We run tethered flying days at a drone club, where members ride as well as steer.
We want an open, single-seat electric quadcopter with guarded rotors, ten a year.

1. It carries one 80 kg rider, who steers from the seat.
2. It hovers for 0.08 h (4.8 minutes) on a charge and draws no more than 53 kW in the hover. Empty mass: 120 kg.
3. Flights are outdoors, on a tether, below 3 m. Losing one battery or one control supply must leave it flying.
4. It survives a level landing at 2 m/s with the rider aboard.
5. It passes our 3.6 m door with at least 150 mm free on each side, and parks in a bay 3.5 m long.
6. Blade tips are guarded all round. The nose bears an 800 N foot up to 150 mm from its front edge. The cockpit's edge bears a 400 N hand. The guards' rims and the controls bear 200 N.
7. It takes our racing seats, which have M8 side mounts 290 mm apart lengthwise and 452 mm across. It also takes our five-point harnesses, with 50 mm webbing and 7/16-20 UNF anchor bolts. Allow 2,500 N forward on each shoulder strap and 1,000 N on the crotch strap.
8. If it rolls over, the craft and not the helmet meets the ground.
9. A battery fire must be kept from the rider until the craft is down.
10. Our chargers give 20 A, end at 100.8 V, and stop when a loop contact opens.
11. One push by the rider stops all rotors. Releasing the control restarts nothing.
12. It stands on wet grass and gets splashed.
13. The maker is a sheet-metal and plastics workshop that welds aluminium. It has no laminating room, and its router takes work up to 350 mm high.

---

**What has to be lifted and stopped**

I plan on 148 kg empty, an estimate, plus the rider: 228 kg, or 2,237 N. Each rotor lifts 559 N in the hover. A 2 m/s landing brings ½ × 228 × 2² = 456 J.

**Rotors around a seated person**

1. *A rotor at each corner, the rider between them.* With one rotor ahead and one behind, two 1,200 mm rings and 1,440 mm of rider and seat make 3,840 mm, too long for the bay. Corner rotors, 2,050 mm apart across and 1,900 mm lengthwise, give 3,250 x 3,100 mm. The rear rotors stand 100 mm higher.

2. *1,050 mm propellers in 1,200 mm rings.* The door allows 3,300 mm. With 850 mm for the cockpit, a ring can be 1,225 mm at most. Ideal hover power is 4 × 559^1.5 / √(2 × 1.225 × 0.866) = 36.3 kW; at an assumed overall efficiency of 0.68 that is 53.4 kW. Propellers of 900 mm would need about 62 kW. The propellers are laminated maple, carved and balanced.

3. *Direct drive.* A belt would allow a smaller motor, but adds pulleys and bearings at every rotor. I estimate 900 N and 55 N m at 4,350 rpm, where the tips run at 239 m/s. Torque follows thrust, so the hover takes 55 × 559/900 = 34 N m. The bought motor gives 45 N m continuously and 56 N m at peak. Its two 6004 bearings have a static rating of about 5 kN against 900 N of thrust.

**Landing loads go through the arms**

4. *A sprung leg under each motor.* Skids under the rails would have a track of only 500 mm; the legs have 2,050 mm. Rigid legs would leave 114 J to each arm, which at 78 N/mm means about 4,200 N. A bought strut with 100 mm of stroke holds the force near 1,900 N: four take 646 J in 85 mm, including the work of the fall. I design for 2,200 N. The acetal foot slides in a greased aluminium leg.

5. *Arms of 60 x 1.8 mm 7075-T6 tube.* From outer frame clamp to motor is 725 mm. 2,200 × 725 / 4,649 mm³ = 343 MPa, against about 500 MPa yield. 6061-T6 yields near 240 MPa and would bend. Split clamps hold each arm, and a pin at each end sets the rotor's reach and axis.

6. *A welded 6061-T6 frame of two rails and two cross tubes, all 40 x 100 mm.* A landing puts 1.7 kN m into a cross tube. A 3 mm wall gives about 90 MPa beside the welds, where I allow 110; 2.5 mm would give about 105, with next to no margin. The rails have 2 mm walls and only four ports each, because their webs carry the frame's twist. The turning senses make that twist tilt the thrust the way the rotor torque already yaws the craft.

**Current, fire and switching**

7. *Four strings of 24 cells.* 24 × 4.2 V = 100.8 V suits the chargers. Sixteen packs hold 7.1 kWh. Three strings would last long enough, but the peak draw of about 1,400 A would put 467 A through each 350 A fuse. All strings feed two tied bus blocks. Two strings can carry the hover: 53,400 / 88.8 / 2 = 301 A each, or about 340 A after voltage sag.

8. *Batteries in pans under the rails, with two titanium sheets above them.* The first lies under the cockpit and lifts off with the cabin. Alone it would leave 135 mm of the front packs open to the plastic deck, so a second sheet covers them between the rails and laps 58 mm under the first; in one piece they would keep the cabin from lifting off. Heat-proof silicone holds the second sheet on the rails and closes it round the leads that pass it. At 0.3 mm the two weigh about 1.0 kg; stainless steel would weigh about 1.8 kg. Aluminium melts at about 660 °C, so it is no barrier here.

9. *Two control supplies.* Each has its own converter, safety board and contacts in the key and stop button, and feeds all four contactor coils through diodes. If each held only its own side's two contactors, losing a supply would drop both strings there and leave about 340 A to each of the others, close to their 350 A fuses. The stop drops both boards' relays; only turning the key to start pulls them in again.

**A body without laminate**

10. *Vacuum-formed ABS.* Folded 1 mm aluminium weighs 2.7 kg/m² against 2.3 for 2.2 mm ABS, and cannot follow the rings' double curve. Ring shells are 1.85 mm, the sides 2.7 mm. The hood is over 500 mm high, so it is split into two pieces, 260 and 279 mm high, that lap by 15 mm and pass under the 350 mm router.

11. *Foam and metal where people push.* The nose has a foam core between ABS skins, with two aluminium bearers in it. Their walls are 3 mm, so that one bearer can carry a foot right above it alone: 800 × 400 / 1,680 mm³ = 190 MPa at its front post, against a yield of about 240. With 2 mm walls it would be at its yield. Each ring has a foam core and metal inserts, and rests on its arm and two sheet ribs.

12. *The harness pulls on the frame, not the seat.* A hoop behind the head carries a 35 x 3 mm bar for the shoulder straps. Two stays make triangles with it, each pushed with about 5.8 kN.

**Making**

- Frame: tubes sawn, ports routed, holes drilled in jigs; the hoop bent in T4 temper and aged; all TIG welded on a flat jig.
- Plates, ribs, pans and brackets: laser cut and bent. Bend radii and hole distances follow the brake.
- Clamps: milled from flat bar. Feet: turned.
- Shells: formed with draft and rounded creases, routed, bonded, then filled and painted.
- Bought: motors, speed controllers, packs, switchgear, flight controller, stick, struts, seat and harness.

**Assembly and service**

1. Weld the frame; fit rivet nuts, plugs and the rear station sockets.
2. Clamp on the arms, then fit motors, legs, speed controllers and ribs.
3. Fit out each pan on the bench, screw it under the rails, wire it from above and close the belly. Bond the second titanium sheet over the front packs, with the front stations' leads drawn up through it, then fit and wire the front station sockets. To reach these packs later, take off the deck and cut the sheet free.
4. Screw on the deck with its front rings, then the rear rings.
5. Lower the bonded cabin. Four M6 screws and two at the nose hold it, and it lifts off for service once seat and harness are out and its leads are unplugged.
6. Fit seat and harness, and check turning sense without propellers. Pull the service plugs, fit the propellers, and put the plugs back last.

Battery leads are 35 mm² and short. Three 25 mm² phase leads run along each arm, held by a rubber cleat ahead of the motor. The speed controllers' signal leads are screened. There are no hoses.

**Check against the brief**

- Rider: 80 kg is in the hover and landing sums; flight to be tested.
- Hover: 7.1 × 0.85 / 53.4 = 6.8 minutes before sag; to be tested. Power of 53.4 kW is 0.4 kW over, and each kilogram that a taller hoop and tether lugs add takes about 0.35 kW more: missed by this estimate; to be tested.
- Empty mass: missed, at about 148 kg against 120. Formed shells and the batteries needed for peak current are the cause. Will the club accept this, 53.4 kW in the hover, and about 0.35 kW more for each kilogram that hoop and lugs add?
- Lost battery or supply: provided for; to be tested. Losing a rear string leaves its converter fed from the bus, through the closed contactor; whether both converters ride out the voltage dip while a shorted string's fuse blows must be tested. Either board alone keeps all sound strings on. The single flight controller and stick are weak spots; how the craft comes down without either has to be worked out.
- 2 m/s landing: to be tested. It uses nearly all of the 8.4 mm tip gap. Work out whether blade flex and ring tolerances fit in the rest; if not, the rings' liner and lip must have a wider bore. Beside the cross tubes' welds, 110 / 90 leaves a margin of about a fifth. Inspect the rear crossings' front corners for cracks.
- Door and bay: met, with 175 mm free each side against 150, and 3,100 mm length against 3,500.
- Tip guards: met, with rings 150 mm deep round propellers that lie 103 to 143 mm up in them.
- Foot on the nose: to be tested. Directly over one bearer, it brings that tube to about 190 MPa against a yield of about 240, without help from foam and skins. At 400 mm from the middle, the nearer tube gets 1.3 × 800 N, or 248 MPa: work out what the ring takes, or thicken the tube.
- Hands on cockpit, rings and controls: to be tested.
- Seat and harness fit: met, with brackets for 290 x 452 mm, 7/16-20 UNF bosses and a 410 mm bar for the two 50 mm straps. Strap loads: to be tested.
- Rollover: missed. The hoop ends 1,151 mm above the ground, under the hood, and the helmet of a rider of average height comes to about 1,200 mm. The hoop must rise through the hood until a line from its top to the front motors clears the tallest rider's helmet. Whether its longer top, unbraced above the stays, bears the craft in a rollover has to be worked out.
- Battery fire: to be tested. Titanium covers the packs but for 5.5 mm at their front edge, in two notches 22 mm wide round the arms' saddles. The second sheet also ends 12 mm short of the front cross tube, and where it laps under the first, a gap 10 mm high is closed only by an aluminium floor bar, to within 2 mm. All three openings lie under plastic deck or tub, and are weak spots; close them with titanium strips before the fire test.
- Charging: met; 24 cells a string, 20 A on a 25 A fuse, and an interlock for the loop.
- Stop: to be tested with the propellers off.
- Splashes: drains, plugs and covers are fitted; to be tested.
- Wet grass: 559 N on a 56 mm pad is 0.23 MPa; if soft turf gives way in a test, the pads must be wider.
- Workshop: ask whether it can mill clamps, turn feet and carve propellers, or buy these in. Hours and moulds for ten a year are still to be worked out.
- Tether: missed. The frame needs lugs for a bridle to an overhead self-retracting line, which catches the craft if a rotor or the flight controller fails; arrest load, arrest distance and rotor clearance have to be worked out.

Peak thrust is 3,600 / 2,237 = 1.6 times the weight, which leaves modest reserve in gusts. It takes about 350 A from each string, the full rating of its fuse, so it is for short bursts only. There is no spare rotor: losing one at 3 m means hitting the ground at up to 7.7 m/s. Flights must stay low and tethered from above.

The model below has neither the taller hoop nor the tether lugs yet; each holds up its release, and so does the club's answer on mass and power.

design.py (build123d, millimetres) builds the pieces and their assembly, and ends with product, the parts list, where each made piece names the folder of its shop programs. Its other words: bodies: what moves as one, the first standing still; joins: how the copies of a body hold; joints: a tree, each at 0 in the pose drawn; holds_by: the pair that keeps a setting, or hand, or load; stops: copies that meet at the end of a range; cables: drawn only; order: each copy with the way it comes from, and how far; show: about six seconds of the product at work; comes_out: pulls right out; carries: the load of its use; yearly: how many are made in a year; spec: the ratings, loads, sizes and flows of such a product; turn: leaves its place by turning; drives: what moves each axis; tools: tool points with their payload; balances: it walks, flies, swims or balances. Part 1 of 4:

FILE: design.py
"""Open single-seat quadcopter with four ring ducts. The nose points to -y; the rider's left is +x."""

import functools
import math

from build123d import *


# ---------------------------------------------------------------- layout
ROTOR_X, ROTOR_Y = 1025, 950  # rotor axes from the centre
RISE = 100  # rear rotors above the front ones
# side, end, turning sense (1: anticlockwise from above), blade angle
# The faster diagonal twists the frame; with these senses the tilted thrust yaws the craft the same way as the rotors' torque
STATIONS = {"front left": (1, -1, 1, 87), "front right": (-1, -1, -1, 66), "rear right": (-1, 1, 1, 8), "rear left": (1, 1, -1, 33)}
CORNERS = [(sx, sy) for sx, sy, _, _ in STATIONS.values()]
M4_HOLE, M5_HOLE, M6_HOLE, M8_HOLE = 4.5, 5.5, 6.6, 9
MAIN_D, PHASE_D, LOOM_D, SIGNAL_D, THIN_D, TAP_D = 12, 10, 7, 5, 4, 3  # leads: 35 mm2, 25 mm2, ten cores of 0.5 mm2, screened pairs, 2.5 mm2 or thin cores, 1 mm2

# ---------------------------------------------------------------- rings
RING_R, RING_H, RING_Z = 600, 150, 340  # RING_Z: underside of the front rings
RING_WALL, RING_DRAFT = 1.85, 1.2
SHOULDER_H, CROWN_R, RING_ROUND = 28, 554, 18  # the bevel between outer wall and top
LINER_R, LINER_WALL = 536, 0.8  # the bore stays clear of the blade tips as the arms bend in a landing
LIP_R, LIP_H, LIP_ROUND = LINER_R - RING_WALL, 25, 14  # the shell's lip turns down into the duct, and laps the liner
RING_BASE_T, RING_CORE_T, RING_SLOT, RING_SLOTS = 0.8, 10, 125, 24
INSERT_R, INSERT_W, INSERT_H, INSERT_LAND, INSERT_FLANGE, RING_INSERT_L, RIB_INSERT_L = 563, 16, 13, 14, (42, 2.5), 88, 50
RIB_ANGLES, REAR_TURN = (-15, -120), 90  # from outboard, on the front left ring; the rear mounts are turned further
RIB_FROM, RIB_SCREW, RIB_KNEE, RIB_LIP_TO, RIB_TO = 74, 88, 102, 480, 597  # radii
RIB_T, RIB_BEND, RIB_TIP, RIB_FLANGE, RIB_LIP, RIB_LINE, RIB_PORTS = 1.5, 2, 16, 23, 12, 13, (160, 225, 290, 355, 420)

# ---------------------------------------------------------------- arms, motors, legs
ARM_D, ARM_WALL, ARM_FROM, ARM_TO = 60, 1.8, 25, ROTOR_X + 55
CLAMP_L, CLAMP_W, CLAMP_H, CLAMP_GAP, CLAMP_SCREW = 96, 16, 36, 1, 39
LIGHT_L, LIGHT_W, LIGHT_SCREW = 88, 13, 37
# length, width, screw from the middle, thread and its clearance hole; the light clamps carry only a ring and a speed controller
CLAMPS = {"main": (CLAMP_L, CLAMP_W, CLAMP_SCREW, 8, M8_HOLE), "light": (LIGHT_L, LIGHT_W, LIGHT_SCREW, 6, M6_HOLE)}
CAP_TAP, CAP_DRILL = 22, 27
ARM_Z = RING_Z - CLAMP_H
FRAME_CLAMPS, MOTOR_CLAMPS = (50, 300), (ROTOR_X - CLAMP_SCREW, ROTOR_X + CLAMP_SCREW)
RING_CLAMP, ESC_CLAMP = ROTOR_X - INSERT_R, 740
PIN_D, PIN_L, PIN_SEAT, PIN_HOLE, PINS_AT = 8, 70, 7.98, 8.1, (FRAME_CLAMPS[0], MOTOR_CLAMPS[0])  # a pin through each end of an arm sets its rotor's axis and reach
MOUNT_T, EAR_W, EAR_ROUND = 5, 26, 10
MOTOR_D, MOTOR_H, MOTOR_BASE_D, MOTOR_BASE_H, MOTOR_PILOT, MOTOR_SHAFT = 152, 98, 132, 14, 40, 20
MOTOR_BEARING, MOTOR_BEARINGS_AT = (42, 12), (12, 66)  # 6004
MOTOR_Z = RING_Z + MOUNT_T
PROP_R, PROP_H, PROP_PITCH, PROP_BORE, PROP_PCD, PROP_SCREWS = 525, 40, 600, 20, 50, 6
# radius, chord, thickness, share of the hub's blunt section
BLADE = [(0, 86, 46, 1), (35, 84, 46, 1), (70, 76, 37, 0.6), (105, 78, 27, 0.2), (140, 84, 20, 0), (175, 88, 18, 0), (210, 89, 16.5, 0), (245, 89, 15, 0),
         (280, 88, 13.5, 0), (315, 87, 12, 0), (350, 84, 10.5, 0), (385, 81, 9.2, 0), (420, 76, 7.8, 0), (455, 70, 6.6, 0), (490, 61, 5.6, 0), (PROP_R, 46, 4.5, 0)]
BLADE_STEEPEST, BLADE_CAMBER = 22, 0.035
PROP_Z = MOTOR_Z + MOTOR_H
CRUSH_D, CRUSH_T = 70, 5
LEG_D, LEG_WALL, LEG_TOP = 80, 1.5, ARM_Z - CLAMP_H - MOUNT_T
FOOT_D, FOOT_H = 64, 100
FOOT_WALL, FOOT_FLOOR, FOOT_PLAY, FOOT_HOLE = 2.5, 8, 0.7, 10.5  # the foot slides up into its leg, against a strut
STROKE, STRUT_D, STRUT_L, STRUT_GUIDE, STRUT_TAP, PISTON, ROD_D, ROD_END, SPACER_AF = 100, 28, 133, 10, 13, (18, 8), 10, (22, 16), 13
PAD_D, PAD_H, PAD_STUD = 56, 5, 20
ESC, ESC_X, ESC_SCREWS, ESC_PLATE_T = (190, 70, 46), 600, (80, 20), 3
CLEAT_X, CLEAT_T, CLEAT_STRETCH, CLEAT_RIM, CLEAT_SLIT, PHASE_PITCH, PHASE_Z = 940, 5, 1.5, 6, 3, 14, MOTOR_Z + MOTOR_BASE_H / 2

# ---------------------------------------------------------------- welded frame
RAIL_W, RAIL_H, TUBE_WALL, RAIL_X, CROSS_L, CROSS_WALL = 40, 100, 2, 250, 640, 3
TUBE_CORNER = 1.5  # outer corner radius of rectangular tube, in walls
FRAME_TOP = ARM_Z - CLAMP_H
FRAME_UNDER = FRAME_TOP - RAIL_H
RAIL_FROM, RAIL_TO = -ROTOR_Y + RAIL_W / 2, ROTOR_Y + RAIL_W / 2
END_PLATE, END_PLATE_T = [(RAIL_W / 2 + 5, -RAIL_H - 5), (50, 4), (20, 20)], 3  # half widths, and heights above the rail's top
KEEL_Y = -250  # the middle of the batteries
SERVICE_PORT, CHARGE_PORT, RAIL_PORT_PITCH = 54, 32, 102  # service plugs and chargers go in through the rails, whose webs are whole elsewhere to carry the frame's twist
CROSS_PORT, CROSS_PORTS, CROSS_DRAIN = 50, (-180, -110, 0, 110, 180), 25  # the ports lie between the saddles, clear of the welds
RAIL_COVER, RAIL_COVER_PORT = (200, 74, 0.5), (50, 36)
BEARER_H, BEARER_WALL, BEARER_FROM, BEARER_TO, BEARER_GLUE, POSTS, ACCESS_HOLE = 25, 3, -1390, -685, 0.1, (-900, -712), 14
FLOOR_BAR_H, FLOOR_BAR_WALL, FLOOR_BARS, BELT_BAR_Y = 20, 1.5, (-690, -590, -490), -395
HOOP, HOOP_DEPTH, HOOP_FOOT, HOOP_H, HOOP_BEND, HOOP_LEAN = 25, 40, (895, 180), 970, 100, 10  # it leans forward to just behind the head, and is as high as the hood allows
HOOP_X = RAIL_X - (RAIL_W + HOOP) / 2
STAY, STAY_WALL, STAY_L, STAY_LEAN = 20, 1.5, 635, 15  # the stays meet the hoop at the harness bar, and take the pull of the shoulder straps
STAY_PLATE, STAY_PLATE_T = (46, 90), 3  # under a stay's foot, it leads the thrust into both webs of the rail
BAR_D, BAR_WALL, BAR_Z, VENT_D = 35, 3, 872, 4
OUTRIGGER_T, OUTRIGGER_BEND, OUTRIGGER_FLANGE, OUTRIGGER_LINE, OUTRIGGER_SCREW = 2.5, 3, 27, 15, 50  # the screw: from the web's back, and from the tip
OUTRIGGER_ROOT, OUTRIGGER_KNEE, OUTRIGGER_TOP, OUTRIGGER_TIP, OUTRIGGER_PORT = (104, 194), (80, 180), 170, 28, 40  # reach from the rail, and depth under the flange
OUTRIGGERS = {"front": (56, 325), "rear": (464, 245)}  # the place along the rail, and the reach to under the side's foot
BOSS_D, BOSS_L, BOSS_HEAD, BOSS_HEAD_T, BOSS_HOLE, BOSS_CLEAR = 20, 16, 28, 4, 20.25, 36
BELT_THREAD, BELT_PITCH = 11.11, 1.27  # 7/16-20 UNF, the standard harness anchor
SEAT_FEET, BELT_Y = (-155, 115), 250
FLOOR_Z = FRAME_TOP + BOSS_HEAD_T
TAB_Y, TAB, TAB_T, TAB_UP = {-1: -835, 1: 770}, (88, 42), 2.5, 22
STATION_SOCKET, STATION_SCREW, STATION_BLADE, STATION_GRIP, LEAD_PITCH = (78, 32, 30), 33, (50, 20, 22), (54, 26, 45), 16
BARRIER_T, BARRIER = 0.3, [(226, -770), (226, -670), (278, -634), (278, 430)]  # it passes between the deck bearers as the cabin lifts off
# the front barrier is notched round the arms' saddles, and its wings lie between the deck posts
FRONT_BARRIER = [(39, -918), (39, -900), (61, -900), (61, -918), (229, -918), (229, -882), (244, -882), (244, -731), (229, -731), (229, -712)]
FRONT_BARRIER_X, FRONT_BARRIER_DEPTH, FRONT_BARRIER_BEND = 228.5, 10, 1
FRONT_BARRIER_LEADS = (((22, 14), [(60, -780.5), (44, -796.5)]), ((14, 9), [(14, -812.5)]))  # slots for the front stations' leads, which pass at a slant

# ---------------------------------------------------------------- body
DECK_Z, DECK_WALL, NOSE_Y, DECK_END, NOSE_ROUND, SKIRT_DRAFT = 370, 2.2, -1450, -440, 12, 3
DECK_SWELL, DECK_SWELL_RUN = ((240, 42), (42, 22)), 620  # reach and height of the blend into the rings, at the nose and further back
DECK_FLARE, DECK_FLARE_RUN = 85, 260  # the blend widens again toward the rear edge
DECK_CUT_R, DECK_CUT_X = RING_R + 1.6, ROTOR_X + 2.5  # off centre, to follow the ring's draft from the skirts up
DECK_NOTCH = [(0, -815), (185, -845), (440, DECK_END)]
UNDERSIDE_T, UNDERSIDE_X, CORE_MARGIN, CORE_PLAY, NOSE_ACCESS = 0.8, 690, 16, 0.3, 20
CORE_HOLE, CORE_WEB, CORE_FIRST_ROW, CORE_STEPS = 70, 10, -1367, (2, 7, 15, 24)  # the core is bored like a honeycomb, and rises in steps under the swell
SILL_H = 285  # above the deck
BOND_LINE = 0.19  # adhesive under the trimmed edge of a shell, and in a lap
SKIRT = 20  # a faceted body runs on below the edge at which its shell is trimmed
SIDE_WALL, SIDE_ROUND = 2.7, 18  # the creases of sides and hood are rounded for forming
SIDE_WAIST, SIDE_FIN, SIDE_PEAK = (348, -844, -SKIRT), (595, 100, -SKIRT), (506, -70, SILL_H - SIDE_ROUND)
SIDE = (*((x, y, -SKIRT) for x, y in [(5, -787), (81, -1158), (210, -1140), (382, 946), (258, 1224), (-80, 1224)]), SIDE_WAIST, SIDE_FIN,
        (175, -820, 99), (277, -676, 176), SIDE_PEAK,
        *((x, y, SILL_H - SIDE_ROUND) for x, y in [(388, -488), (454, 493), (353, 927), (222, 1185), (-34, 1185)]))
SIDE_OPENING = [(-60, -775), (10, -785), (163, -808), (258, -668), (354, -470), (462, -70), (415, 490), (318, 915), (198, 1150), (-60, 1150)]
ARM_NOTCH = 80  # it stays clear of the rear arm as the frame bends
WINDOW = [(228, -SKIRT), (228, 45), (310, 82), (400, 112), (500, 131), (620, 141), (760, 141), (830, 131), (872, 111), (918, 45), (918, -SKIRT)]  # an arch: along the flank's foot, and height
WINDOW_LAP, WINDOW_T, WINDOW_FOOT = 12, 1.5, 0.1
HOOD_WALL, CROWN_WALL, HOOD_ROUND, HOOD_SLOPE, HOOD_NOSE = 2.8, 2, 18, 0.485, -468
HOOD_SEAM, HOOD_LAP = 245, 15  # above the sill; in one piece the hood would not pass under the router, so its crown laps over it
CROWN_ROUND = HOOD_ROUND + BOND_LINE + CROWN_WALL
HOOD = (*((x, y, -SKIRT + HOOD_SLOPE * (y - HOOD_NOSE)) for x, y in [(379, HOOD_NOSE), (348, 176), (178, 611)]),
        *((x, y, -SKIRT) for x, y in [(488, -69), (438, 498), (340, 922), (214, 1172)]), (403, 559, 398), (158, 914, 461), (297, 900, 331))
HOOD_H = max(z for _, _, z in HOOD) + CROWN_ROUND
HOOD_OPENING = [(359, -530), (332, 165), (125, 690)]  # it ends behind the headrest, clear of a helmet
TRIM_ROUND = 10  # inside corners of routed openings
ANGLE_T, ANGLE_BEND, ANGLE_LEG, TAIL_STRAP = 1.5, 3, 22, (40, 250)  # strips that are bonded inside the shells' seams
NOSE_ANGLE_FOOT, NOSE_ANGLE_AT, NOSE_SCREW, CLINCH_HOLE = 38, 105, 26, 6.4
# the three corners of the facet that an angle lies against, how far outside it that lies, and its length
ANGLES = {"side": ((SIDE_FIN, SIDE[3], SIDE[13]), SIDE_ROUND - SIDE_WALL, 600), "nose": ((SIDE[2], SIDE_WAIST, SIDE[11]), SIDE_ROUND - SIDE_WALL, 60),
          "hood": ((HOOD[3], HOOD[4], HOOD[7]), HOOD_ROUND - HOOD_WALL, 400), "hood rear": ((HOOD[4], HOOD[5], HOOD[7]), HOOD_ROUND - HOOD_WALL, 360)}
TUB_WALL, TUB_DRAFT, TUB_ROUND, TUB_LIP = 2.2, 4, 25, 22
TUB_DEPTH = DECK_Z - FRAME_TOP - BARRIER_T - TUB_WALL
TUB_RIM = [(0, -814), (185, -844), (439, -436), (473, -436), (617, 100), (417, 895)]  # it ends ahead of the rear arms, so that the cabin lifts off
TUB_WELL = [(140, -785), (340, -430), (340, 550)]
TUB_WINDOW = (330, 587)  # the front corner of the bay for hoop and stays
FLOOR_WINDOW = [(215, -340), (215, 400)]  # under the seat, the fire barrier is the floor
DRAIN_D, DRAINS_AT, SEAL, CABIN_WASHER = 12, (295, (-20, 420)), (27.5, 46, 2), (6.4, 18, 1.6)  # the well drains outside the rails
GROMMET_AT, GROMMET_HOLE, GROMMET_BORE = (385, 392), 20, 14  # x and z in the bulkhead
BULKHEAD_T, BULKHEAD_Y, BULKHEAD_TOP, BULKHEAD_BEND, BULKHEAD_FOOT, SHELF = 1.2, 500, 530, 6, 30, 100
BULKHEAD_W = (615, 820)  # in the well, and above it
BELLY_WALL, BELLY_ROUND, BELLY_H, BELLY_DRAW = 0.7, 8, 13, 42
BELLY_X, BELLY_HOLE, BELLY_WASHER, PORT_HOLE = 140, 6.5, (5.3, 10, 1), 25
BELLY = ((270, -922, BELLY_ROUND), (270, 648, BELLY_ROUND), (274, -926, BELLY_DRAW), (274, 652, BELLY_DRAW))

# ---------------------------------------------------------------- seat and harness
# y and z of the middle of each section, y and z of its rim, half its width
SEAT = [(-340, 362, -340, 372, 175), (-280, 364, -280, 402, 198), (-120, 354, -125, 452, 208), (60, 338, 10, 476, 208), (205, 334, 105, 486, 204),
        (300, 367, 178, 504, 194), (358, 455, 242, 545, 178), (415, 572, 318, 622, 172), (474, 698, 405, 731, 196), (524, 805, 473, 829, 248),
        (555, 868, 511, 888, 242), (586, 931, 555, 945, 170), (615, 994, 590, 1005, 138), (644, 1057, 630, 1063, 102), (657, 1085, 652, 1087, 54)]
SEAT_PADDING, SEAT_WALL, RECLINE, CUSHION_Z = 22, 5, 25.5, 366
BACK_FOOT = (0, 296, CUSHION_Z)
SEAT_MOUNT_X, SEAT_MOUNT_Z, SEAT_MOUNTS = 226, 385, (-165, 125)  # four M8 side mounts, 290 apart as on racing seats
BRACKET_T, BRACKET_BEND, BRACKET_FOOT, BRACKET_LEG, BRACKET_TIE, BRACKET_TOP = 5, 7, 46, 65, 25, 405
WEB_W, WEB_T, WEB_SLACK, STRAP_X, SLOT_UP, BUCKLE_Y = 50, 2, 1.5, 74, 600, 30
LAP_ANGLE, LAP_RUN = math.degrees(math.atan2(BELT_Y - BUCKLE_Y, RAIL_X)), math.hypot(BELT_Y - BUCKLE_Y, RAIL_X)
ANCHOR_T, ANCHOR_REACH, ADJUSTER_T, CHEST_UP, LAP_OUT = 3, 20, 3, 500, 105

# ---------------------------------------------------------------- equipment in the keel
PAN_T, PAN_BEND, PAN_W, PAN_PITCH, PAN_FLANGE = 1.5, 2, 220, 225, 25
PAN_L, PAN_INNER_L, PAN_WING_W, PAN_SCREW, PAN_SLOT = 2 * RAIL_X + RAIL_W, 444, 200, 70, 9
PANS = [KEEL_Y + (k - 2.5) * PAN_PITCH for k in range(7)]
PAN_KINDS = ["battery", "battery", "switch", "switch", "battery", "battery", "avionics"]
AVIONICS_Y = PANS[-1]
RIVET_NUT_D, RIVET_NUT_HEAD, STANDOFF_L, M5_STANDOFF, M3_STANDOFF = 9, 1.5, 10, 7.1, 4.2
PAN_TOP = FRAME_UNDER - RIVET_NUT_HEAD
PAN_Z = PAN_TOP - PAN_T
BELLY_Z = PAN_TOP - STANDOFF_L - BELLY_WASHER[2] - BELLY_WALL
PACK, PACK_X, PACK_Y, PACK_POST, POST_D, POST_H = (200, 90, 60), 112, 48, 84, 14, 16  # no post stands under a floor bar
SENSE_SOCKET, CRADLE, CRADLE_PLAY, PACK_ROUND, PACK_PAD = (12, 20, 8), (452, 212, 15), 0.2, 5, 1
PACK_STRAPS, PACK_STRAP, PACK_VENT, VENT_ROUND = (PACK_X - 60, PACK_X + 60), (25, 1.2), (90, 70), 15
LEAD_Z = PAN_TOP + PACK[2] + 9.5  # all battery leads run at this height
# on a switch pan, y runs from its middle toward the batteries
MOUTH_X, MOUTH_UP = RAIL_X - RAIL_W / 2 - 4, 44  # where the sockets open behind the rail
MOUTH_Z = PAN_TOP + MOUTH_UP
FUSE, FUSE_POST, FUSE_SCREW, FUSE_PLUG = (60, 76, 60), 21, 20, (50, 44, 24)
FUSE_X, FUSE_Y = MOUTH_X - FUSE[0] / 2, (RAIL_PORT_PITCH - PAN_PITCH) / 2
HANDLE, HANDLE_RIM, HANDLE_CLEAR = (45, 90, 14), 9, 5
CHARGE, CHARGE_SCREW, CHARGE_MOUTH = (30, 46, 60), 17, (24, 18)
CHARGE_X, CHARGE_Y = MOUTH_X - CHARGE[0] / 2, FUSE_Y + RAIL_PORT_PITCH
CONTACTOR_X, CONTACTOR_POST, CONTACTOR_SCREW, CONTACTOR_D = 105, 15, 38, 62
CONTACTOR_Y = FUSE_Y - FUSE_POST + CONTACTOR_POST
BUS, BUS_Y, BUS_SCREW, MONITOR, MONITOR_Y = (180, 45, 60), 30, 70, (60, 40, 18), 80
RESISTOR, RELAY, PRECHARGE_AT, PRECHARGE_SCREW = (16, 30, 15), (26, 34, 26), (25, -70), 9
# the openings that lighten a pan, and their sizes
PAN_WINDOWS = {"battery": (), "switch": (((0, 80), (140, 36)), ((0, -20), (110, 36)), ((0, BUS_Y), (110, 32)), *(((side * 145, 32), (80, 40)) for side in (1, -1)), *(((side * PAN_L / 2, 0), (96, 110)) for side in (1, -1))),
               "avionics": (((0, -50), (70, 70)), *(((side * 88, -50), (50, 80)) for side in (1, -1)), *(((side * 56, 70), (66, 44)) for side in (1, -1)), *(((side * PAN_L / 2, 0), (128, 110)) for side in (1, -1)))}
CONVERTER, CONVERTER_AT, CONVERTER_SCREW = (76, 52, 24), (165, -50), 30
RADIO, RADIO_AT, RANGER, RANGER_AT, BOX_SCREW, PORT_D = (60, 40, 18), (-165, 55), (50, 34, 20), (165, 55), 19, 22
CONTROLLER, CONTROLLER_Y, CONTROLLER_SCREW = (80, 44, 24), -50, 25
DAMPER_D, DAMPER_H, DAMPER_TAP, DAMPERS, AVIONICS_PLATE = 15, 15, 5, (47, 30), (110, 76, 2)
BOARD, BOARD_AT, BOARD_SCREWS = (100, 60, 1.6), (56, 70), (45, 25)
COVER_WALL, COVER_H, COVER_PLAY, COVER_POST, COVER_MOUTH = 1.2, 21, 0.8, 7, (78, 11)
BOARD_Z = PAN_Z + STANDOFF_L
SOCKETS = {"J4": -28, "J3": -6.5, "J1": 10.5, "J2": 26}  # along the board's front edge
PEG_D, PEG_IN, PEGS = 3, 4.7, {"J4": (-3.85, 3.85), "J3": (-2.35, 2.35), "J1": (0,), "J2": (0,)}  # the pegs of Micro-Fit 3.0 sockets

# ---------------------------------------------------------------- controls and receiver
CONSOLE_X, CONSOLE_Y, CONSOLE_SCREWS = 395, OUTRIGGERS["front"][0], (22, 28)
CONSOLE_T, CONSOLE_PLATE, CONSOLE_PORT = 2.5, ((-32, 110), (195, 30)), (85, 70)  # from the unit outboard: reach and half length, place and diameter
STICK_BASE, STICK_PIVOT, SWITCH_BOX, SWITCH_PITCH, PANEL_HOLE, STOP_TRAVEL = (60, 74, 42), 30, (64, 116, 48), 28, 22, 4
WHEEL_D, WHEEL_W, WHEEL_Z, GUARD_D, GUARD_H = 20, 6, 133, 52, 26
DISPLAY, DISPLAY_Y, DISPLAY_SLOPE = (90, 56, 50), -100, 35
GNSS_D, GNSS_H, GNSS_Y, GNSS_SCREW, GNSS_TAP = 70, 18, 560, 15, 12

UP = (Align.CENTER, Align.CENTER, Align.MIN)
DOWN = (Align.CENTER, Align.CENTER, Align.MAX)


# ================================================================ helpers
def both(points):
    """The points of the left half, and their mirror images."""
    return (*points, *((-p[0], *p[1:]) for p in reversed(points) if p[0]))


def four(x, y):
    return [(sx * x, sy * y) for sx, sy in CORNERS]


def pair(x, y=0):
    return [(x, y), (-x, -y)]


def polar(radius, angle):
    return radius * math.cos(math.radians(angle)), radius * math.sin(math.radians(angle))


def tan(angle):
    return math.tan(math.radians(angle))


def outline(points, radius=0):
    with BuildSketch(mode=Mode.PRIVATE) as sketch:
        Polygon(*points, align=None)
        if radius:
            fillet(sketch.vertices(), radius)
    return sketch.sketch


def plate(sketch, thickness):
    """A flat piece about its middle plane, so that it can be turned over for the other hand."""
    with BuildPart() as part:
        extrude(sketch, amount=thickness / 2, both=True)
    return part.part


def box_section(width, height, wall):
    with BuildSketch(mode=Mode.PRIVATE) as sketch:
        RectangleRounded(width, height, TUBE_CORNER * wall)
        RectangleRounded(width - 2 * wall, height - 2 * wall, (TUBE_CORNER - 1) * wall, mode=Mode.SUBTRACT)
    return sketch.sketch


def box_tube(width, height, wall, length, holes=()):
    """Rectangular tube along y from 0. holes: (y, diameter, 1 for the top wall or -1 for the bottom wall)."""
    with BuildPart() as part:
        extrude(Plane.XZ * box_section(width, height, wall), amount=length, dir=(0, 1, 0))
        for y, diameter, face in holes:
            with Locations((0, y, face * height / 2)):
                Cylinder(diameter / 2, 3 * wall, mode=Mode.SUBTRACT)
    return part.part


def round_tube(diameter, wall, length):
    with BuildPart() as part:
        with BuildSketch():
            Circle(diameter / 2)
            Circle(diameter / 2 - wall, mode=Mode.SUBTRACT)
        extrude(amount=length)
    return part.part


def turned(profile):
    with BuildPart() as part:
        with BuildSketch(Plane.XZ):
            Polygon(*profile, align=None)
        revolve(axis=Axis.Z)
    return part.part


def strip(points, bend, thickness):
    """The section of a sheet or webbing that follows points, with round bends on its middle line."""
    with BuildSketch(mode=Mode.PRIVATE) as sketch:
        with BuildLine():
            FilletPolyline(*points, radius=bend)
        trace(line_width=thickness)
    return sketch.sketch


@functools.cache
def faceted(corners, radius):
    """A body of flat facets between corners, grown by radius so that its creases are round."""
    with BuildPart() as part:
        ConvexPolyhedron(corners)
        offset(amount=radius, kind=Kind.ARC)
    return part.part


def faceted_shell(corners, radius, wall):
    with BuildPart() as part:
        add(faceted(corners, radius))
        add(faceted(corners, radius - wall), mode=Mode.SUBTRACT)
    return part.part


# ================================================================ rings
def ring_body(inset):
    """The outside of a ring as it is formed, with its middle still closed, or what lies inset within it."""
    with BuildPart() as part:
        with BuildSketch(Plane.XZ) as section:
            shoulder, floor, lip = RING_H - SHOULDER_H, RING_H - LIP_H - SKIRT, lambda z: LIP_R - (RING_H - LIP_ROUND - z) * tan(RING_DRAFT)
            corners = {(RING_R - shoulder * tan(RING_DRAFT), shoulder): RING_ROUND, (CROWN_R, RING_H): RING_ROUND, (lip(RING_H), RING_H): LIP_ROUND, (lip(floor), floor): LIP_ROUND}
            Polygon((-SKIRT, -SKIRT), (RING_R + SKIRT * tan(RING_DRAFT), -SKIRT), *corners, (-SKIRT, floor), align=None)
            for corner, radius in corners.items():
                fillet(section.vertices().sort_by_distance(corner)[0], radius)
            if inset:
                offset(amount=-inset)
            split(bisect_by=Plane.YZ)
        revolve(axis=Axis.Z)
    return part.part


def make_ring_shell():
    with BuildPart() as part:
        add(ring_body(0))
        add(ring_body(RING_WALL), mode=Mode.SUBTRACT)
        split(bisect_by=Plane.XY.offset(RING_BASE_T))
        Cylinder(CROWN_R, RING_H - LIP_H, align=UP, mode=Mode.SUBTRACT)
    return part.part


LINER_H = RING_H - LIP_ROUND - RING_BASE_T


def make_ring_liner():
    """A rolled strip; its seam is solvent welded."""
    return round_tube(2 * (LINER_R + LINER_WALL), LINER_WALL, LINER_H)


def ring_base(turn):
    with BuildSketch() as sketch:
        Circle(RING_R)
        Circle(LINER_R, mode=Mode.SUBTRACT)
        for angle, length in ((180, RING_INSERT_L), *((angle + turn, RIB_INSERT_L) for angle in RIB_ANGLES)):
            with Locations(Location(polar(INSERT_R, angle), angle + 90)):
                Rectangle(length + 0.6, INSERT_LAND + 0.6, mode=Mode.SUBTRACT)
    return plate(sketch.sketch, RING_BASE_T)


def make_front_ring_base():
    return ring_base(0)


def make_rear_ring_base():
    return ring_base(REAR_TURN)


def make_ring_core():
    """A ladder of rigid foam on the base. It centres shell and liner and holds them round, and both lap on it; the inserts fit its slots."""
    top = RING_BASE_T + RING_CORE_T
    with BuildSketch() as sketch:
        Circle(RING_R - RING_WALL - top * tan(RING_DRAFT))
        Circle(LINER_R + LINER_WALL, mode=Mode.SUBTRACT)
        with PolarLocations(INSERT_R, RING_SLOTS):
            RectangleRounded(INSERT_FLANGE[0] + 0.2, RING_SLOT, 5, mode=Mode.SUBTRACT)
    return plate(sketch.sketch, RING_CORE_T)


# length, thread and tapped holes
INSERTS = {"ring": (RING_INSERT_L, 6, pair(LIGHT_SCREW)), "rib": (RIB_INSERT_L, 6, [(0, 0)])}


def bonded_insert(length, thread, holes):
    """Bonded to the base and into the core by its flange; its land passes through the base, so that screws clamp metal only."""
    with BuildPart() as part:
        Box(length, INSERT_LAND, RING_BASE_T, align=UP)
        with Locations((0, 0, RING_BASE_T)):
            Box(length, *INSERT_FLANGE, align=UP)
            Box(length, INSERT_W, INSERT_H, align=UP)
        with Locations(*holes):
            Hole(thread / 2)
    return part.part


def make_ring_insert():
    return bonded_insert(*INSERTS["ring"])


def make_rib_insert():
    return bonded_insert(*INSERTS["rib"])


RIB_H, RIB_CORNER = 2 * CLAMP_H, RIB_BEND + RIB_T
RIB_SLOPE = (RIB_H - RIB_CORNER - RIB_TIP) / (RIB_TO - RIB_KNEE)
RIB_HOLES = [(RIB_SCREW, 0), (INSERT_R, 0), (RIB_SCREW, RIB_H)]


def rib_edge(radius):
    """A point on the lower edge of a rib's web. x is the radius, y the depth under the ring."""
    return Vector(radius, RIB_H - RIB_CORNER - RIB_SLOPE * max(radius - RIB_KNEE, 0))


# each flange: from and to along the web's edge, with the web on the left, and its width
RIB_FLANGES = [(Vector(RIB_FROM, RIB_CORNER), Vector(RIB_TO, RIB_CORNER), RIB_FLANGE), (rib_edge(RIB_KNEE), rib_edge(RIB_FROM), RIB_FLANGE), (rib_edge(RIB_LIP_TO), rib_edge(RIB_KNEE + 2 * RIB_T), RIB_LIP)]


def rib_web():
    with BuildSketch() as sketch:
        Polygon(*RIB_FLANGES[0][:2], *(rib_edge(radius) for radius in (RIB_TO, RIB_KNEE, RIB_FROM)), align=None)
        for radius in RIB_PORTS:
            depth = rib_edge(radius).Y - RIB_CORNER
            with Locations((radius, RIB_CORNER + depth / 2)):
                Circle(round(depth - 9 * RIB_T) / 2, mode=Mode.SUBTRACT)
    return sketch.sketch


def make_ring_rib():
    """A tapered channel, screwed between motor plate and leg plate, which carries the ring at its tip."""
    with BuildPart() as part:
        extrude(rib_web(), amount=RIB_T)
        for start, end, width in RIB_FLANGES:
            middle, along = RIB_T / 2, end - start
            section = strip([(-middle, middle), (RIB_CORNER - middle, middle), (RIB_CORNER - middle, width)], RIB_BEND + middle, RIB_T)
            extrude(Plane(start, x_dir=along.cross(Vector(0, 0, 1)), z_dir=-along) * section, amount=along.length, dir=along)
        with Locations(*((x, y, RIB_LINE) for x, y in RIB_HOLES)):
            Cylinder(M6_HOLE / 2, 3 * RIB_T, rotation=(90, 0, 0), mode=Mode.SUBTRACT)
    return part.part


# ================================================================ arms, mounts and legs
def make_arm():
    with BuildPart() as part:
        add(round_tube(ARM_D, ARM_WALL, ARM_TO - ARM_FROM))
        with Locations(*((0, 0, x - ARM_FROM) for x in PINS_AT)):
            Cylinder(PIN_HOLE / 2, 2 * ARM_D, rotation=(0, 90, 0), mode=Mode.SUBTRACT)
    return part.part


def clamp_blank(kind):
    """Half of a split clamp, about the arm's axis (x), with its back up."""
    length, width, *_ = CLAMPS[kind]
    with BuildPart() as part:
        with BuildSketch(Plane.YZ):
            with Locations((0, CLAMP_GAP / 2)):
                Rectangle(length, CLAMP_H - CLAMP_GAP / 2, align=(Align.CENTER, Align.MIN))
            Circle(ARM_D / 2, mode=Mode.SUBTRACT)
        extrude(amount=width / 2, both=True)
    return part.part


def make_clamp_half():
    with BuildPart() as part:
        add(clamp_blank("main"))
        with Locations((0, CLAMP_SCREW), (0, -CLAMP_SCREW)):
            Hole(M8_HOLE / 2)
        Hole(PIN_HOLE / 2)
    return part.part


def make_arm_saddle():
    """A clamp half that is welded to a cross tube; its screws go in from below."""
    return make_clamp_half()


def make_light_clamp():
    with BuildPart() as part:
        add(clamp_blank("light"))
        with Locations(*pair(0, LIGHT_SCREW)):
            Hole(M6_HOLE / 2)
    return part.part


def tapped_cap(kind, drill):
    _, _, screw, thread, _ = CLAMPS[kind]
    with BuildPart() as part:
        add(clamp_blank(kind))
        with Locations((0, screw, CLAMP_GAP / 2), (0, -screw, CLAMP_GAP / 2)):
            Cylinder(thread / 2, CAP_TAP, align=UP, mode=Mode.SUBTRACT)
            Cylinder(drill / 2, CAP_DRILL, align=UP, mode=Mode.SUBTRACT)
    return part.part


def make_arm_cap():
    return tapped_cap("main", 6.8)


def make_light_cap():
    return tapped_cap("light", 5)


def make_root_cap():
    """The cap at an arm's inner end. Its dowel is pressed in, and passes through the arm into the saddle."""
    with BuildPart() as part:
        add(make_arm_cap())
        Hole(PIN_SEAT / 2)
    return part.part


def mount_plate(bore):
    """Lies on the backs of two clamps, with an ear for each rib."""
    with BuildSketch() as sketch:
        RectangleRounded(CLAMP_L, CLAMP_L, CLAMP_L / 2 - CLAMP_SCREW)
        for angle in RIB_ANGLES:
            SlotCenterPoint(polar(RIB_SCREW / 2, angle), polar(RIB_SCREW, angle), EAR_W)
        offset(amount=EAR_ROUND)
        offset(amount=-EAR_ROUND)
        Circle(bore / 2, mode=Mode.SUBTRACT)
        with Locations(*four(CLAMP_SCREW, CLAMP_SCREW)):
            Circle(M8_HOLE / 2, mode=Mode.SUBTRACT)
        with Locations(*(polar(RIB_SCREW, angle) for angle in RIB_ANGLES)):
            Circle(M6_HOLE / 2, mode=Mode.SUBTRACT)
    return plate(sketch.sketch, MOUNT_T)


def make_motor_plate():
    return mount_plate(MOTOR_PILOT + 0.4)


def make_leg_plate():
    return mount_plate(M8_HOLE)


LEG_L = LEG_TOP - FOOT_H - PAD_H


def make_front_leg():
    return round_tube(LEG_D, LEG_WALL, LEG_L)


def make_rear_leg():
    return round_tube(LEG_D, LEG_WALL, LEG_L + RISE)


GUIDE_D, FOOT_TOP = LEG_D - 2 * LEG_WALL - FOOT_PLAY, LEG_TOP - STROKE - PAD_H - 2


def make_foot():
    sole, guide = FOOT_D / 2, GUIDE_D / 2
    return turned([(FOOT_HOLE / 2, 0), (sole - 1, 0), (sole, 1), (guide, FOOT_H), (guide, FOOT_TOP - 1), (guide - 1, FOOT_TOP),
                   (guide - FOOT_WALL, FOOT_TOP), (guide - FOOT_WALL, FOOT_H), (sole - FOOT_WALL, FOOT_FLOOR), (FOOT_HOLE / 2, FOOT_FLOOR)])


def make_controller_bracket():
    """Hangs the speed controller under the arm, in the downwash."""
    with BuildSketch() as sketch:
        ends = (RING_CLAMP - ESC_X, ESC_CLAMP - ESC_X)
        with Locations(((ends[0] + ends[1]) / 2, 0)):
            Rectangle(ends[1] - ends[0], 2 * ESC_SCREWS[1] + 16)
        with Locations(*((x, 0) for x in ends)):
            Rectangle(LIGHT_W + 6, LIGHT_L + 6)
        fillet(sketch.vertices(), 6)
        SlotOverall(2 * ESC_SCREWS[0] + 80, 26, mode=Mode.SUBTRACT)
        with Locations(*((x, side * LIGHT_SCREW) for x in ends for side in (1, -1))):
            Circle(M6_HOLE / 2, mode=Mode.SUBTRACT)
        with Locations(*four(*ESC_SCREWS)):
            Circle(M4_HOLE / 2, mode=Mode.SUBTRACT)
    return plate(sketch.sketch, ESC_PLATE_T)


def make_lead_cleat():
    """Stretched over the arm, it holds the three phase leads just before they enter the motor; each is pressed in through a slit."""
    with BuildSketch() as sketch:
        RectangleRounded(2 * (PHASE_PITCH + CLEAT_RIM) + PHASE_D, PHASE_Z - ARM_Z + PHASE_D / 2 + CLEAT_RIM, CLEAT_RIM, align=(Align.CENTER, Align.MIN))
        Circle(ARM_D / 2 + CLEAT_RIM)
        fillet([v for v in sketch.vertices() if 1 < v.Y < ARM_D / 2], CLEAT_RIM)
        Circle((ARM_D - CLEAT_STRETCH) / 2, mode=Mode.SUBTRACT)
        with Locations((0, PHASE_Z - ARM_Z)):
            with GridLocations(PHASE_PITCH, 1, 3, 1):
                Circle(PHASE_D / 2, mode=Mode.SUBTRACT)
                Rectangle(CLEAT_SLIT, PHASE_D + CLEAT_RIM, align=(Align.CENTER, Align.MIN), mode=Mode.SUBTRACT)
    return plate(sketch.sketch, CLEAT_T)


# ================================================================ propellers
def blade_section(radius, chord, thickness, blunt, sense):
    """A cambered aerofoil at its helix angle, which fills out into the hub. sense 1: the leading edge is at +y."""
    lead = sense * math.copysign(1, radius)
    pitch = math.radians(min(math.degrees(math.atan2(PROP_PITCH, 2 * math.pi * abs(radius))), BLADE_STEEPEST)) * (1 - blunt) * lead
    points = []
    for k in range(25):
        c, s = math.cos(k * math.pi / 12), math.sin(k * math.pi / 12)
        y = chord / 2 * c
        z = thickness / 2 * math.copysign(round(abs(s), 9) ** (0.75 - 0.15 * blunt), s) * (1 + 0.45 * (1 - blunt) * lead * c) + BLADE_CAMBER * chord * (1 - blunt) * (s * s - 0.5)
        points.append(Vector(radius, y * math.cos(pitch) - z * math.sin(pitch), PROP_H / 2 + y * math.sin(pitch) + z * math.cos(pitch)))
    return Wire([Edge.make_spline(points[k:k + 13], parameters=list(range(13))) for k in (0, 12)])


@functools.cache
def blades(sense):
    rows = [*BLADE[:0:-1], *((-r, *rest) for r, *rest in BLADE)]
    return Solid.make_loft([blade_section(*row, sense) for row in rows])


def propeller(sense):
    with BuildPart() as part:
        add(blades(sense))
        Box(3 * PROP_R, PROP_R, PROP_H, align=UP, mode=Mode.INTERSECT)
        Hole((PROP_BORE + 0.1) / 2)
        with PolarLocations(PROP_PCD / 2, PROP_SCREWS):
            Hole(M6_HOLE / 2)
    return part.part


def make_propeller_cw():
    return propeller(-1)


def make_propeller_ccw():
    return propeller(1)


def make_crush_plate():
    with BuildSketch() as sketch:
        Circle(CRUSH_D / 2)
        Circle(PROP_BORE / 2, mode=Mode.SUBTRACT)
        with PolarLocations(PROP_PCD / 2, PROP_SCREWS):
            Circle(M6_HOLE / 2, mode=Mode.SUBTRACT)
    return plate(sketch.sketch, CRUSH_T)


# ================================================================ frame
RAIL_HOLES = [*((pan + side * PAN_SCREW - RAIL_FROM, RIVET_NUT_D, -1) for pan in PANS for side in (1, -1)), *((y - RAIL_FROM, BOSS_HOLE, 1) for y in (*SEAT_FEET, BELT_Y)),
              (RAIL_TO - RAIL_FROM - CROSS_DRAIN, VENT_D, -1)]
# each diameter of port with its places along a rail, and their height from its middle
RAIL_PORTS = {diameter: [KEEL_Y + way * (PAN_PITCH / 2 + y) - RAIL_FROM for way in (-1, 1)] for diameter, y in ((SERVICE_PORT, FUSE_Y), (CHARGE_PORT, CHARGE_Y))}
RAIL_PORT_Z = MOUTH_Z - (FRAME_TOP - RAIL_H / 2)
BEARER_UNDER = DECK_Z - DECK_WALL - BEARER_GLUE - BEARER_H
FLOOR_BAR_L, POST_L, BAR_L = 2 * RAIL_X - RAIL_W, BEARER_UNDER - BOSS_HEAD_T - FRAME_TOP, 2 * HOOP_X - HOOP
BEARER_HOLES = [(y - BEARER_FROM, diameter, face) for y in POSTS for diameter, face in ((ACCESS_HOLE, 1), (M8_HOLE, -1))]  # the screws bear on the lower wall
# section (width, height, wall), length and holes of each rectangular tube
TUBES = {"rail": (RAIL_W, RAIL_H, TUBE_WALL, RAIL_TO - RAIL_FROM, RAIL_HOLES),
         "cross tube": (RAIL_W, RAIL_H, CROSS_WALL, CROSS_L, [(CROSS_DRAIN, VENT_D, -1)]),
         "deck bearer": (RAIL_W, BEARER_H, BEARER_WALL, BEARER_TO - BEARER_FROM, BEARER_HOLES),
         "deck post": (RAIL_W, BEARER_H, TUBE_WALL, POST_L, [(POST_L / 2, VENT_D, 1)]),
         "floor bar": (RAIL_W, FLOOR_BAR_H, FLOOR_BAR_WALL, FLOOR_BAR_L, [(FLOOR_BAR_L / 2, VENT_D, -1)]),
         "belt bar": (RAIL_W, FLOOR_BAR_H, TUBE_WALL, FLOOR_BAR_L, [(FLOOR_BAR_L / 2, BOSS_HOLE, 1), (FLOOR_BAR_L / 4, VENT_D, -1)])}


def make_rail():
    with BuildPart() as part:
        add(box_tube(*TUBES["rail"]))
        with BuildSketch(Plane.YZ):
            for diameter, places in RAIL_PORTS.items():
                with Locations(*((y, RAIL_PORT_Z) for y in places)):
                    Circle(diameter / 2)
        extrude(amount=RAIL_W, both=True, mode=Mode.SUBTRACT)
    return part.part


def make_cross_tube():
    with BuildPart() as part:
        add(box_tube(*TUBES["cross tube"]))
        with BuildSketch(Plane.YZ):
            with Locations(*((CROSS_L / 2 + x, 0) for x in CROSS_PORTS)):
                Circle(CROSS_PORT / 2)
        extrude(amount=RAIL_W, both=True, mode=Mode.SUBTRACT)
    return part.part


def make_end_plate():
    """It closes a rail's tail and laps the rear cross tube's web, so that the frame's twist passes from one tube to the other."""
    return plate(outline(both(END_PLATE), 5), END_PLATE_T)


def make_deck_bearer():
    return box_tube(*TUBES["deck bearer"])


def make_deck_post():
    return box_tube(*TUBES["deck post"])


def make_floor_bar():
    return box_tube(*TUBES["floor bar"])


def make_belt_bar():
    return box_tube(*TUBES["belt bar"])


BAR_Y = HOOP_FOOT[0] - (BAR_Z - HOOP_FOOT[1]) * tan(HOOP_LEAN)
STAY_Z = FRAME_TOP + STAY_PLATE_T
STAY_Y = BAR_Y - (BAR_Z - STAY_Z) * tan(STAY_LEAN)


def make_head_hoop():
    """Its feet lap the inner faces of the rails."""
    with BuildPart() as part:
        with BuildLine(Plane.XZ):
            FilletPolyline((-HOOP_X, 0), (-HOOP_X, HOOP_H), (HOOP_X, HOOP_H), (HOOP_X, 0), radius=HOOP_BEND)
        with BuildSketch(Plane.XY):
            with Locations((-HOOP_X, 0)):
                add(box_section(HOOP, HOOP_DEPTH, TUBE_WALL))
        sweep()
    return part.part


def make_hoop_stay():
    """It stands on its plate and laps the outside of the hoop; a hole drains its foot."""
    with BuildPart() as part:
        extrude(Plane.XZ.offset(STAY) * box_section(STAY, STAY, STAY_WALL), amount=STAY_L + STAY, dir=(0, 1, 0))
        split(bisect_by=Plane((0, 0, 0), z_dir=(0, *polar(1, STAY_LEAN))))
        with Locations((0, STAY, -STAY / 2)):
            Cylinder(VENT_D / 2, 3 * STAY_WALL, mode=Mode.SUBTRACT)
    return part.part

def make_stay_plate():
    with BuildSketch() as sketch:
        RectangleRounded(*STAY_PLATE, 10)
    return plate(sketch.sketch, STAY_PLATE_T)


def make_harness_bar():
    with BuildPart() as part:
        add(round_tube(BAR_D, BAR_WALL, BAR_L))
        with Locations(Location((BAR_D / 2, 0, BAR_L / 2), (0, 90, 0))):
            Cylinder(VENT_D / 2, BAR_D / 2, mode=Mode.SUBTRACT)
    return part.part


def boss(thread):
    return turned([(thread / 2, BOSS_HEAD_T), (BOSS_HEAD / 2, BOSS_HEAD_T), (BOSS_HEAD / 2, 0), (BOSS_D / 2, 0), (BOSS_D / 2, 1 - BOSS_L), (BOSS_D / 2 - 1, -BOSS_L), (thread / 2, -BOSS_L)])


def make_seat_boss():
    return boss(8)


def make_belt_boss():
    return boss(BELT_THREAD)


SEAT_BOSSES = [(side * RAIL_X, y) for side in (1, -1) for y in SEAT_FEET]
BELT_BOSSES = [(RAIL_X, BELT_Y), (-RAIL_X, BELT_Y), (0, BELT_BAR_Y)]
DECK_BOSSES = [(side * RAIL_X, y) for side in (1, -1) for y in POSTS]


def make_cable_tab():
    """Stands on a rail and carries a station's socket."""
    with BuildSketch() as sketch:
        Rectangle(*TAB, align=(Align.CENTER, Align.MIN))
        fillet([v for v in sketch.vertices() if v.Y > 0], 10)
        with Locations((0, TAB_UP)):
            RectangleRounded(STATION_BLADE[0] + 2, STATION_BLADE[1] + 2, 2, mode=Mode.SUBTRACT)
            with Locations(*pair(STATION_SCREW)):
                Circle(M4_HOLE / 2, mode=Mode.SUBTRACT)
    return plate(sketch.sketch, TAB_T)


def make_rail_cover():
    """Keeps the spray that enters beside the service plugs out of the keel, which vents at its open rear end."""
    with BuildSketch() as sketch:
        RectangleRounded(*RAIL_COVER[:2], 5)
        with GridLocations(RAIL_PORT_PITCH, 1, 2, 1):
            RectangleRounded(*RAIL_COVER_PORT, 5, mode=Mode.SUBTRACT)
    return plate(sketch.sketch, RAIL_COVER[2])


OUTRIGGER_CORNER = OUTRIGGER_BEND + OUTRIGGER_T


def outrigger_web(reach):
    """x runs out from the rail, under the well; y = 0 is the top of the flange."""
    (high, low), (knee, depth) = OUTRIGGER_ROOT, OUTRIGGER_KNEE
    with BuildSketch() as sketch:
        Polygon((0, -high), (0, -low), (knee, -depth), (reach, -OUTRIGGER_TIP), (reach, -OUTRIGGER_CORNER), (OUTRIGGER_TOP, -OUTRIGGER_CORNER), (knee, -high), align=None)
        fillet([v for v in sketch.vertices() if abs(v.X - knee) < 0.01], 20)
        with Locations((knee / 2, -(high + depth) / 2), (OUTRIGGER_TOP, -high / 2 - OUTRIGGER_CORNER)):
            Circle(OUTRIGGER_PORT / 2, mode=Mode.SUBTRACT)
    return sketch.sketch


def outrigger(reach):
    """Welded over the whole height of the rail, it carries the tub's flange and the side that stands on it."""
    with BuildPart() as part:
        extrude(Plane.XZ.offset(OUTRIGGER_LINE) * outrigger_web(reach), amount=OUTRIGGER_T, dir=(0, 1, 0))
        web, middle = OUTRIGGER_T / 2 - OUTRIGGER_LINE, OUTRIGGER_T / 2
        section = strip([(web, -OUTRIGGER_CORNER - middle), (web, -middle), (OUTRIGGER_FLANGE - OUTRIGGER_LINE, -middle)], OUTRIGGER_BEND + middle, OUTRIGGER_T)
        extrude(Plane.YZ.offset(OUTRIGGER_TOP) * section, amount=reach - OUTRIGGER_TOP, dir=(1, 0, 0))
        with Locations((reach - OUTRIGGER_SCREW, 0)):
            Hole(M6_HOLE / 2)
    return part.part


def make_front_outrigger():
    return outrigger(OUTRIGGERS["front"][1])


def make_rear_outrigger():
    return outrigger(OUTRIGGERS["rear"][1])


def make_fire_barrier():
    with BuildSketch() as sketch:
        add(outline(both(BARRIER), TRIM_ROUND))
        with Locations(*SEAT_BOSSES, *BELT_BOSSES):
            Circle(BOSS_CLEAR / 2, mode=Mode.SUBTRACT)
    return plate(sketch.sketch, BARRIER_T)


def front_barrier_outline():
    with BuildSketch() as sketch:
        add(outline(both(FRONT_BARRIER), 4))
        for size, centres in FRONT_BARRIER_LEADS:
            with Locations(*both(centres)):
                SlotOverall(*size, rotation=90, mode=Mode.SUBTRACT)
    return sketch.sketch


def make_front_barrier():
    """A shallow tray over the front packs. Its wings lie on the rails, and its floor laps under the barrier that lifts off with the cabin."""
    with BuildPart() as part:
        middle, wall, floor = BARRIER_T / 2, FRONT_BARRIER_X, -FRONT_BARRIER_DEPTH
        section = strip([(-RAIL_X, middle), (-wall, middle), (-wall, floor), (wall, floor), (wall, middle), (RAIL_X, middle)], FRONT_BARRIER_BEND + middle, BARRIER_T)
        extrude(Plane.XZ * section, amount=ROTOR_Y, both=True)
        extrude(front_barrier_outline(), amount=2 * FRONT_BARRIER_DEPTH, both=True, mode=Mode.INTERSECT)
    return part.part


# ================================================================ deck and cockpit
def angle_frame(name):
    """Where a facet meets its shell's floor, with x along the foot and y inward; and the angle between the two."""
    corners, inner, _ = ANGLES[name]
    a, b, c = (Vector(p) for p in corners)
    out = (b - a).cross(c - a).normalized()
    point, up = (a + b) / 2 + out * inner, out.cross(b - a)
    return Plane(point - up * (point.Z / up.Z), x_dir=b - a, z_dir=(0, 0, 1)), out.get_angle(Vector(0, 0, 1))


NOSE_ANGLE = angle_frame("nose")[0].location * Pos(NOSE_ANGLE_AT, 0)
NOSE_SCREWS = [(x, y) for x, y, _ in both([tuple((NOSE_ANGLE * Pos(0, NOSE_SCREW)).position)])]


def ease(share):
    t = min(max(share, 0), 1)
    return t * t * (3 - 2 * t)


def deck_swell(y):
    """The reach and the height of the deck's blend into a ring."""
    (reach, lift), (waist_reach, waist_lift) = DECK_SWELL
    t = ease((y - NOSE_Y) / DECK_SWELL_RUN)
    return reach + (waist_reach - reach) * t + DECK_FLARE * ease(1 + (y - DECK_END) / DECK_FLARE_RUN), lift + (waist_lift - lift) * t * t


def deck_height(x, y):
    """The deck is flat in the middle and swells into the rings."""
    gap, (reach, lift) = math.hypot(abs(x) - ROTOR_X, y + ROTOR_Y) - RING_R, deck_swell(y)
    return lift * max(1 - gap / reach, 0) ** 2


DECK_FOOT = RING_Z - DECK_Z - 15
DECK_SHARES = [x for x, in both([(1 - (k / 14) ** 1.7,) for k in range(15)])]


def deck_line(share, inset):
    """A line up the nose, over the deck and down its rear edge; share 1 runs just inside the left ring."""
    front, rear, points = NOSE_Y + NOSE_ROUND + 2, DECK_END - NOSE_ROUND, []
    for k in range(21):
        y = front + k * (rear - front) / 20
        x = share * (ROTOR_X - math.sqrt((RING_R - SKIRT) ** 2 - (y + ROTOR_Y) ** 2))
        steep = math.hypot(1, deck_height(x + 0.5, y) - deck_height(x - 0.5, y), deck_height(x, y + 0.5) - deck_height(x, y - 0.5))
        points.append(Vector(x, y, deck_height(x, y) - inset * steep))

    def edge(start, way):
        radius = NOSE_ROUND - inset
        middle, end = (start + Vector(0, way * sin, cos - radius) for cos, sin in (polar(radius, 45), polar(radius, 90 - SKIRT_DRAFT)))
        return [Edge.make_three_point_arc(start, middle, end), Edge.make_line(end, (end.X, end.Y + way * (end.Z - DECK_FOOT) * tan(SKIRT_DRAFT), DECK_FOOT))]

    return Wire([*(e.reversed() for e in edge(points[0], -1)[::-1]), Edge.make_spline(points, parameters=list(range(21))), *edge(points[-1], 1)])


def deck_skin():
    top, under = (Shell.make_loft([deck_line(share, inset) for share in DECK_SHARES]) for inset in (0, DECK_WALL))
    rim = lambda skin: [e for e in skin.edges() if sum(e in f.edges() for f in skin.faces()) == 1]
    ends = [Face.make_surface_from_curves(e, min(rim(under), key=lambda other: (other @ 0.5 - e @ 0.5).length)) for e in rim(top)]
    return Solid(Shell([*top.faces(), *under.faces(), *ends]))


def deck_notch():
    return outline(both([*DECK_NOTCH, (DECK_NOTCH[-1][0], DECK_END + 40)]), TRIM_ROUND)


def deck_cuts():
    """What is routed out of the deck: the two rings and the cockpit's floor."""
    with BuildSketch() as sketch:
        with Locations((DECK_CUT_X, -ROTOR_Y), (-DECK_CUT_X, -ROTOR_Y)):
            Circle(DECK_CUT_R)
        add(deck_notch())
    return sketch.sketch


DECK_HOLES = ((DECK_BOSSES[::2], ACCESS_HOLE + 2), (NOSE_SCREWS, BELLY_HOLE))  # the cabin covers them all


def make_deck():
    with BuildPart() as part:
        add(deck_skin())
        split(bisect_by=Plane.XY.offset(RING_Z - DECK_Z))
        extrude(deck_cuts(), amount=RING_H, both=True, mode=Mode.SUBTRACT)
        for centres, diameter in DECK_HOLES:
            with Locations(*centres):
                Cylinder(diameter / 2, 4 * DECK_WALL, mode=Mode.SUBTRACT)
    return part.part


def deck_plan(margin, play):
    """What lies between the deck's skirts, the two rings and the cockpit's floor."""
    with BuildSketch() as sketch:
        with Locations((0, (NOSE_Y + DECK_END) / 2)):
            Rectangle(2 * UNDERSIDE_X, DECK_END - NOSE_Y - 2 * margin)
        with Locations((ROTOR_X, -ROTOR_Y), (-ROTOR_X, -ROTOR_Y)):
            Circle(RING_R + play, mode=Mode.SUBTRACT)
        add(deck_notch(), mode=Mode.SUBTRACT)
        with Locations(*NOSE_SCREWS):
            Circle(NOSE_ACCESS / 2, mode=Mode.SUBTRACT)
    return sketch.sketch


def make_deck_underside():
    with BuildSketch() as sketch:
        add(deck_plan(2 * DECK_WALL, CORE_PLAY))
        with Locations(*DECK_BOSSES[::2]):
            Circle(BOSS_CLEAR / 2, mode=Mode.SUBTRACT)
    return plate(sketch.sketch, UNDERSIDE_T)


def core_plan():
    with BuildSketch() as sketch:
        add(deck_plan(CORE_MARGIN, 0))
        with Locations(*((side * RAIL_X, BEARER_FROM - TRIM_ROUND - 2) for side in (1, -1))):
            RectangleRounded(RAIL_W + CORE_PLAY, BEARER_TO - BEARER_FROM + 4 * TRIM_ROUND, TRIM_ROUND, align=(Align.CENTER, Align.MIN), mode=Mode.SUBTRACT)
        whole, pitch = sketch.face(), CORE_HOLE + CORE_WEB
        cells = [(pitch * (column - (row + 1) % 2 / 2), CORE_FIRST_ROW + row * polar(pitch, 60)[1]) for row in range(13) for column in range(-7, 8)]
        with Locations(*(cell for cell in cells if whole.is_inside(cell) and all(wire.distance_to(cell) > CORE_HOLE / 2 + CORE_WEB for wire in whole.wires()))):
            Circle(CORE_HOLE / 2, mode=Mode.SUBTRACT)
    return sketch.sketch


def step_edge(rise):
    """Points from the nose aft, along which the left swell has risen so far."""
    points = []
    for k in range(21):
        y = NOSE_Y + k * (DECK_END - NOSE_Y) / 20
        reach, lift = deck_swell(y)
        points.append((ROTOR_X - math.sqrt((RING_R + reach * (1 - math.sqrt(rise / lift))) ** 2 - (y + ROTOR_Y) ** 2), y))
    return points


def make_deck_core():
    """Fills the deck from ring to ring and butts against both rings; the edges of its steps carry the swell on beads of adhesive. Its foam is a rigid PVC of 150 kg/m3."""
    top, under = -DECK_WALL, BEARER_UNDER - DECK_Z
    with BuildPart() as part:
        with Locations((0, (NOSE_Y + DECK_END) / 2, under)):
            Box(2 * ROTOR_X, DECK_END - NOSE_Y, top - under, align=UP)
        for rise in CORE_STEPS:
            with BuildSketch(Plane.XY.offset(top)):
                with BuildLine():
                    edge = Spline(*step_edge(rise))
                    Polyline(edge @ 1, (ROTOR_X, DECK_END), (ROTOR_X, NOSE_Y), edge @ 0)
                make_face()
                mirror(about=Plane.YZ)
            extrude(amount=rise, dir=(0, 0, 1))
        extrude(core_plan(), amount=RING_H, both=True, mode=Mode.INTERSECT)
    return part.part


def flank(depth):
    """The facet that holds the side window, depth below its outer face; x runs aft along its foot."""
    waist, fin, peak = Vector(SIDE_WAIST), Vector(SIDE_FIN), Vector(SIDE_PEAK)
    out = (fin - waist).cross(peak - waist).normalized()
    return Plane(waist + out * (SIDE_ROUND - depth), x_dir=fin - waist, z_dir=out)


FLANK_RUN = Vector(SIDE_FIN) - Vector(SIDE_WAIST)
FLANK_UPRIGHT = Plane(SIDE_WAIST[:2], x_dir=FLANK_RUN, z_dir=FLANK_RUN.cross(Vector(0, 0, 1)))
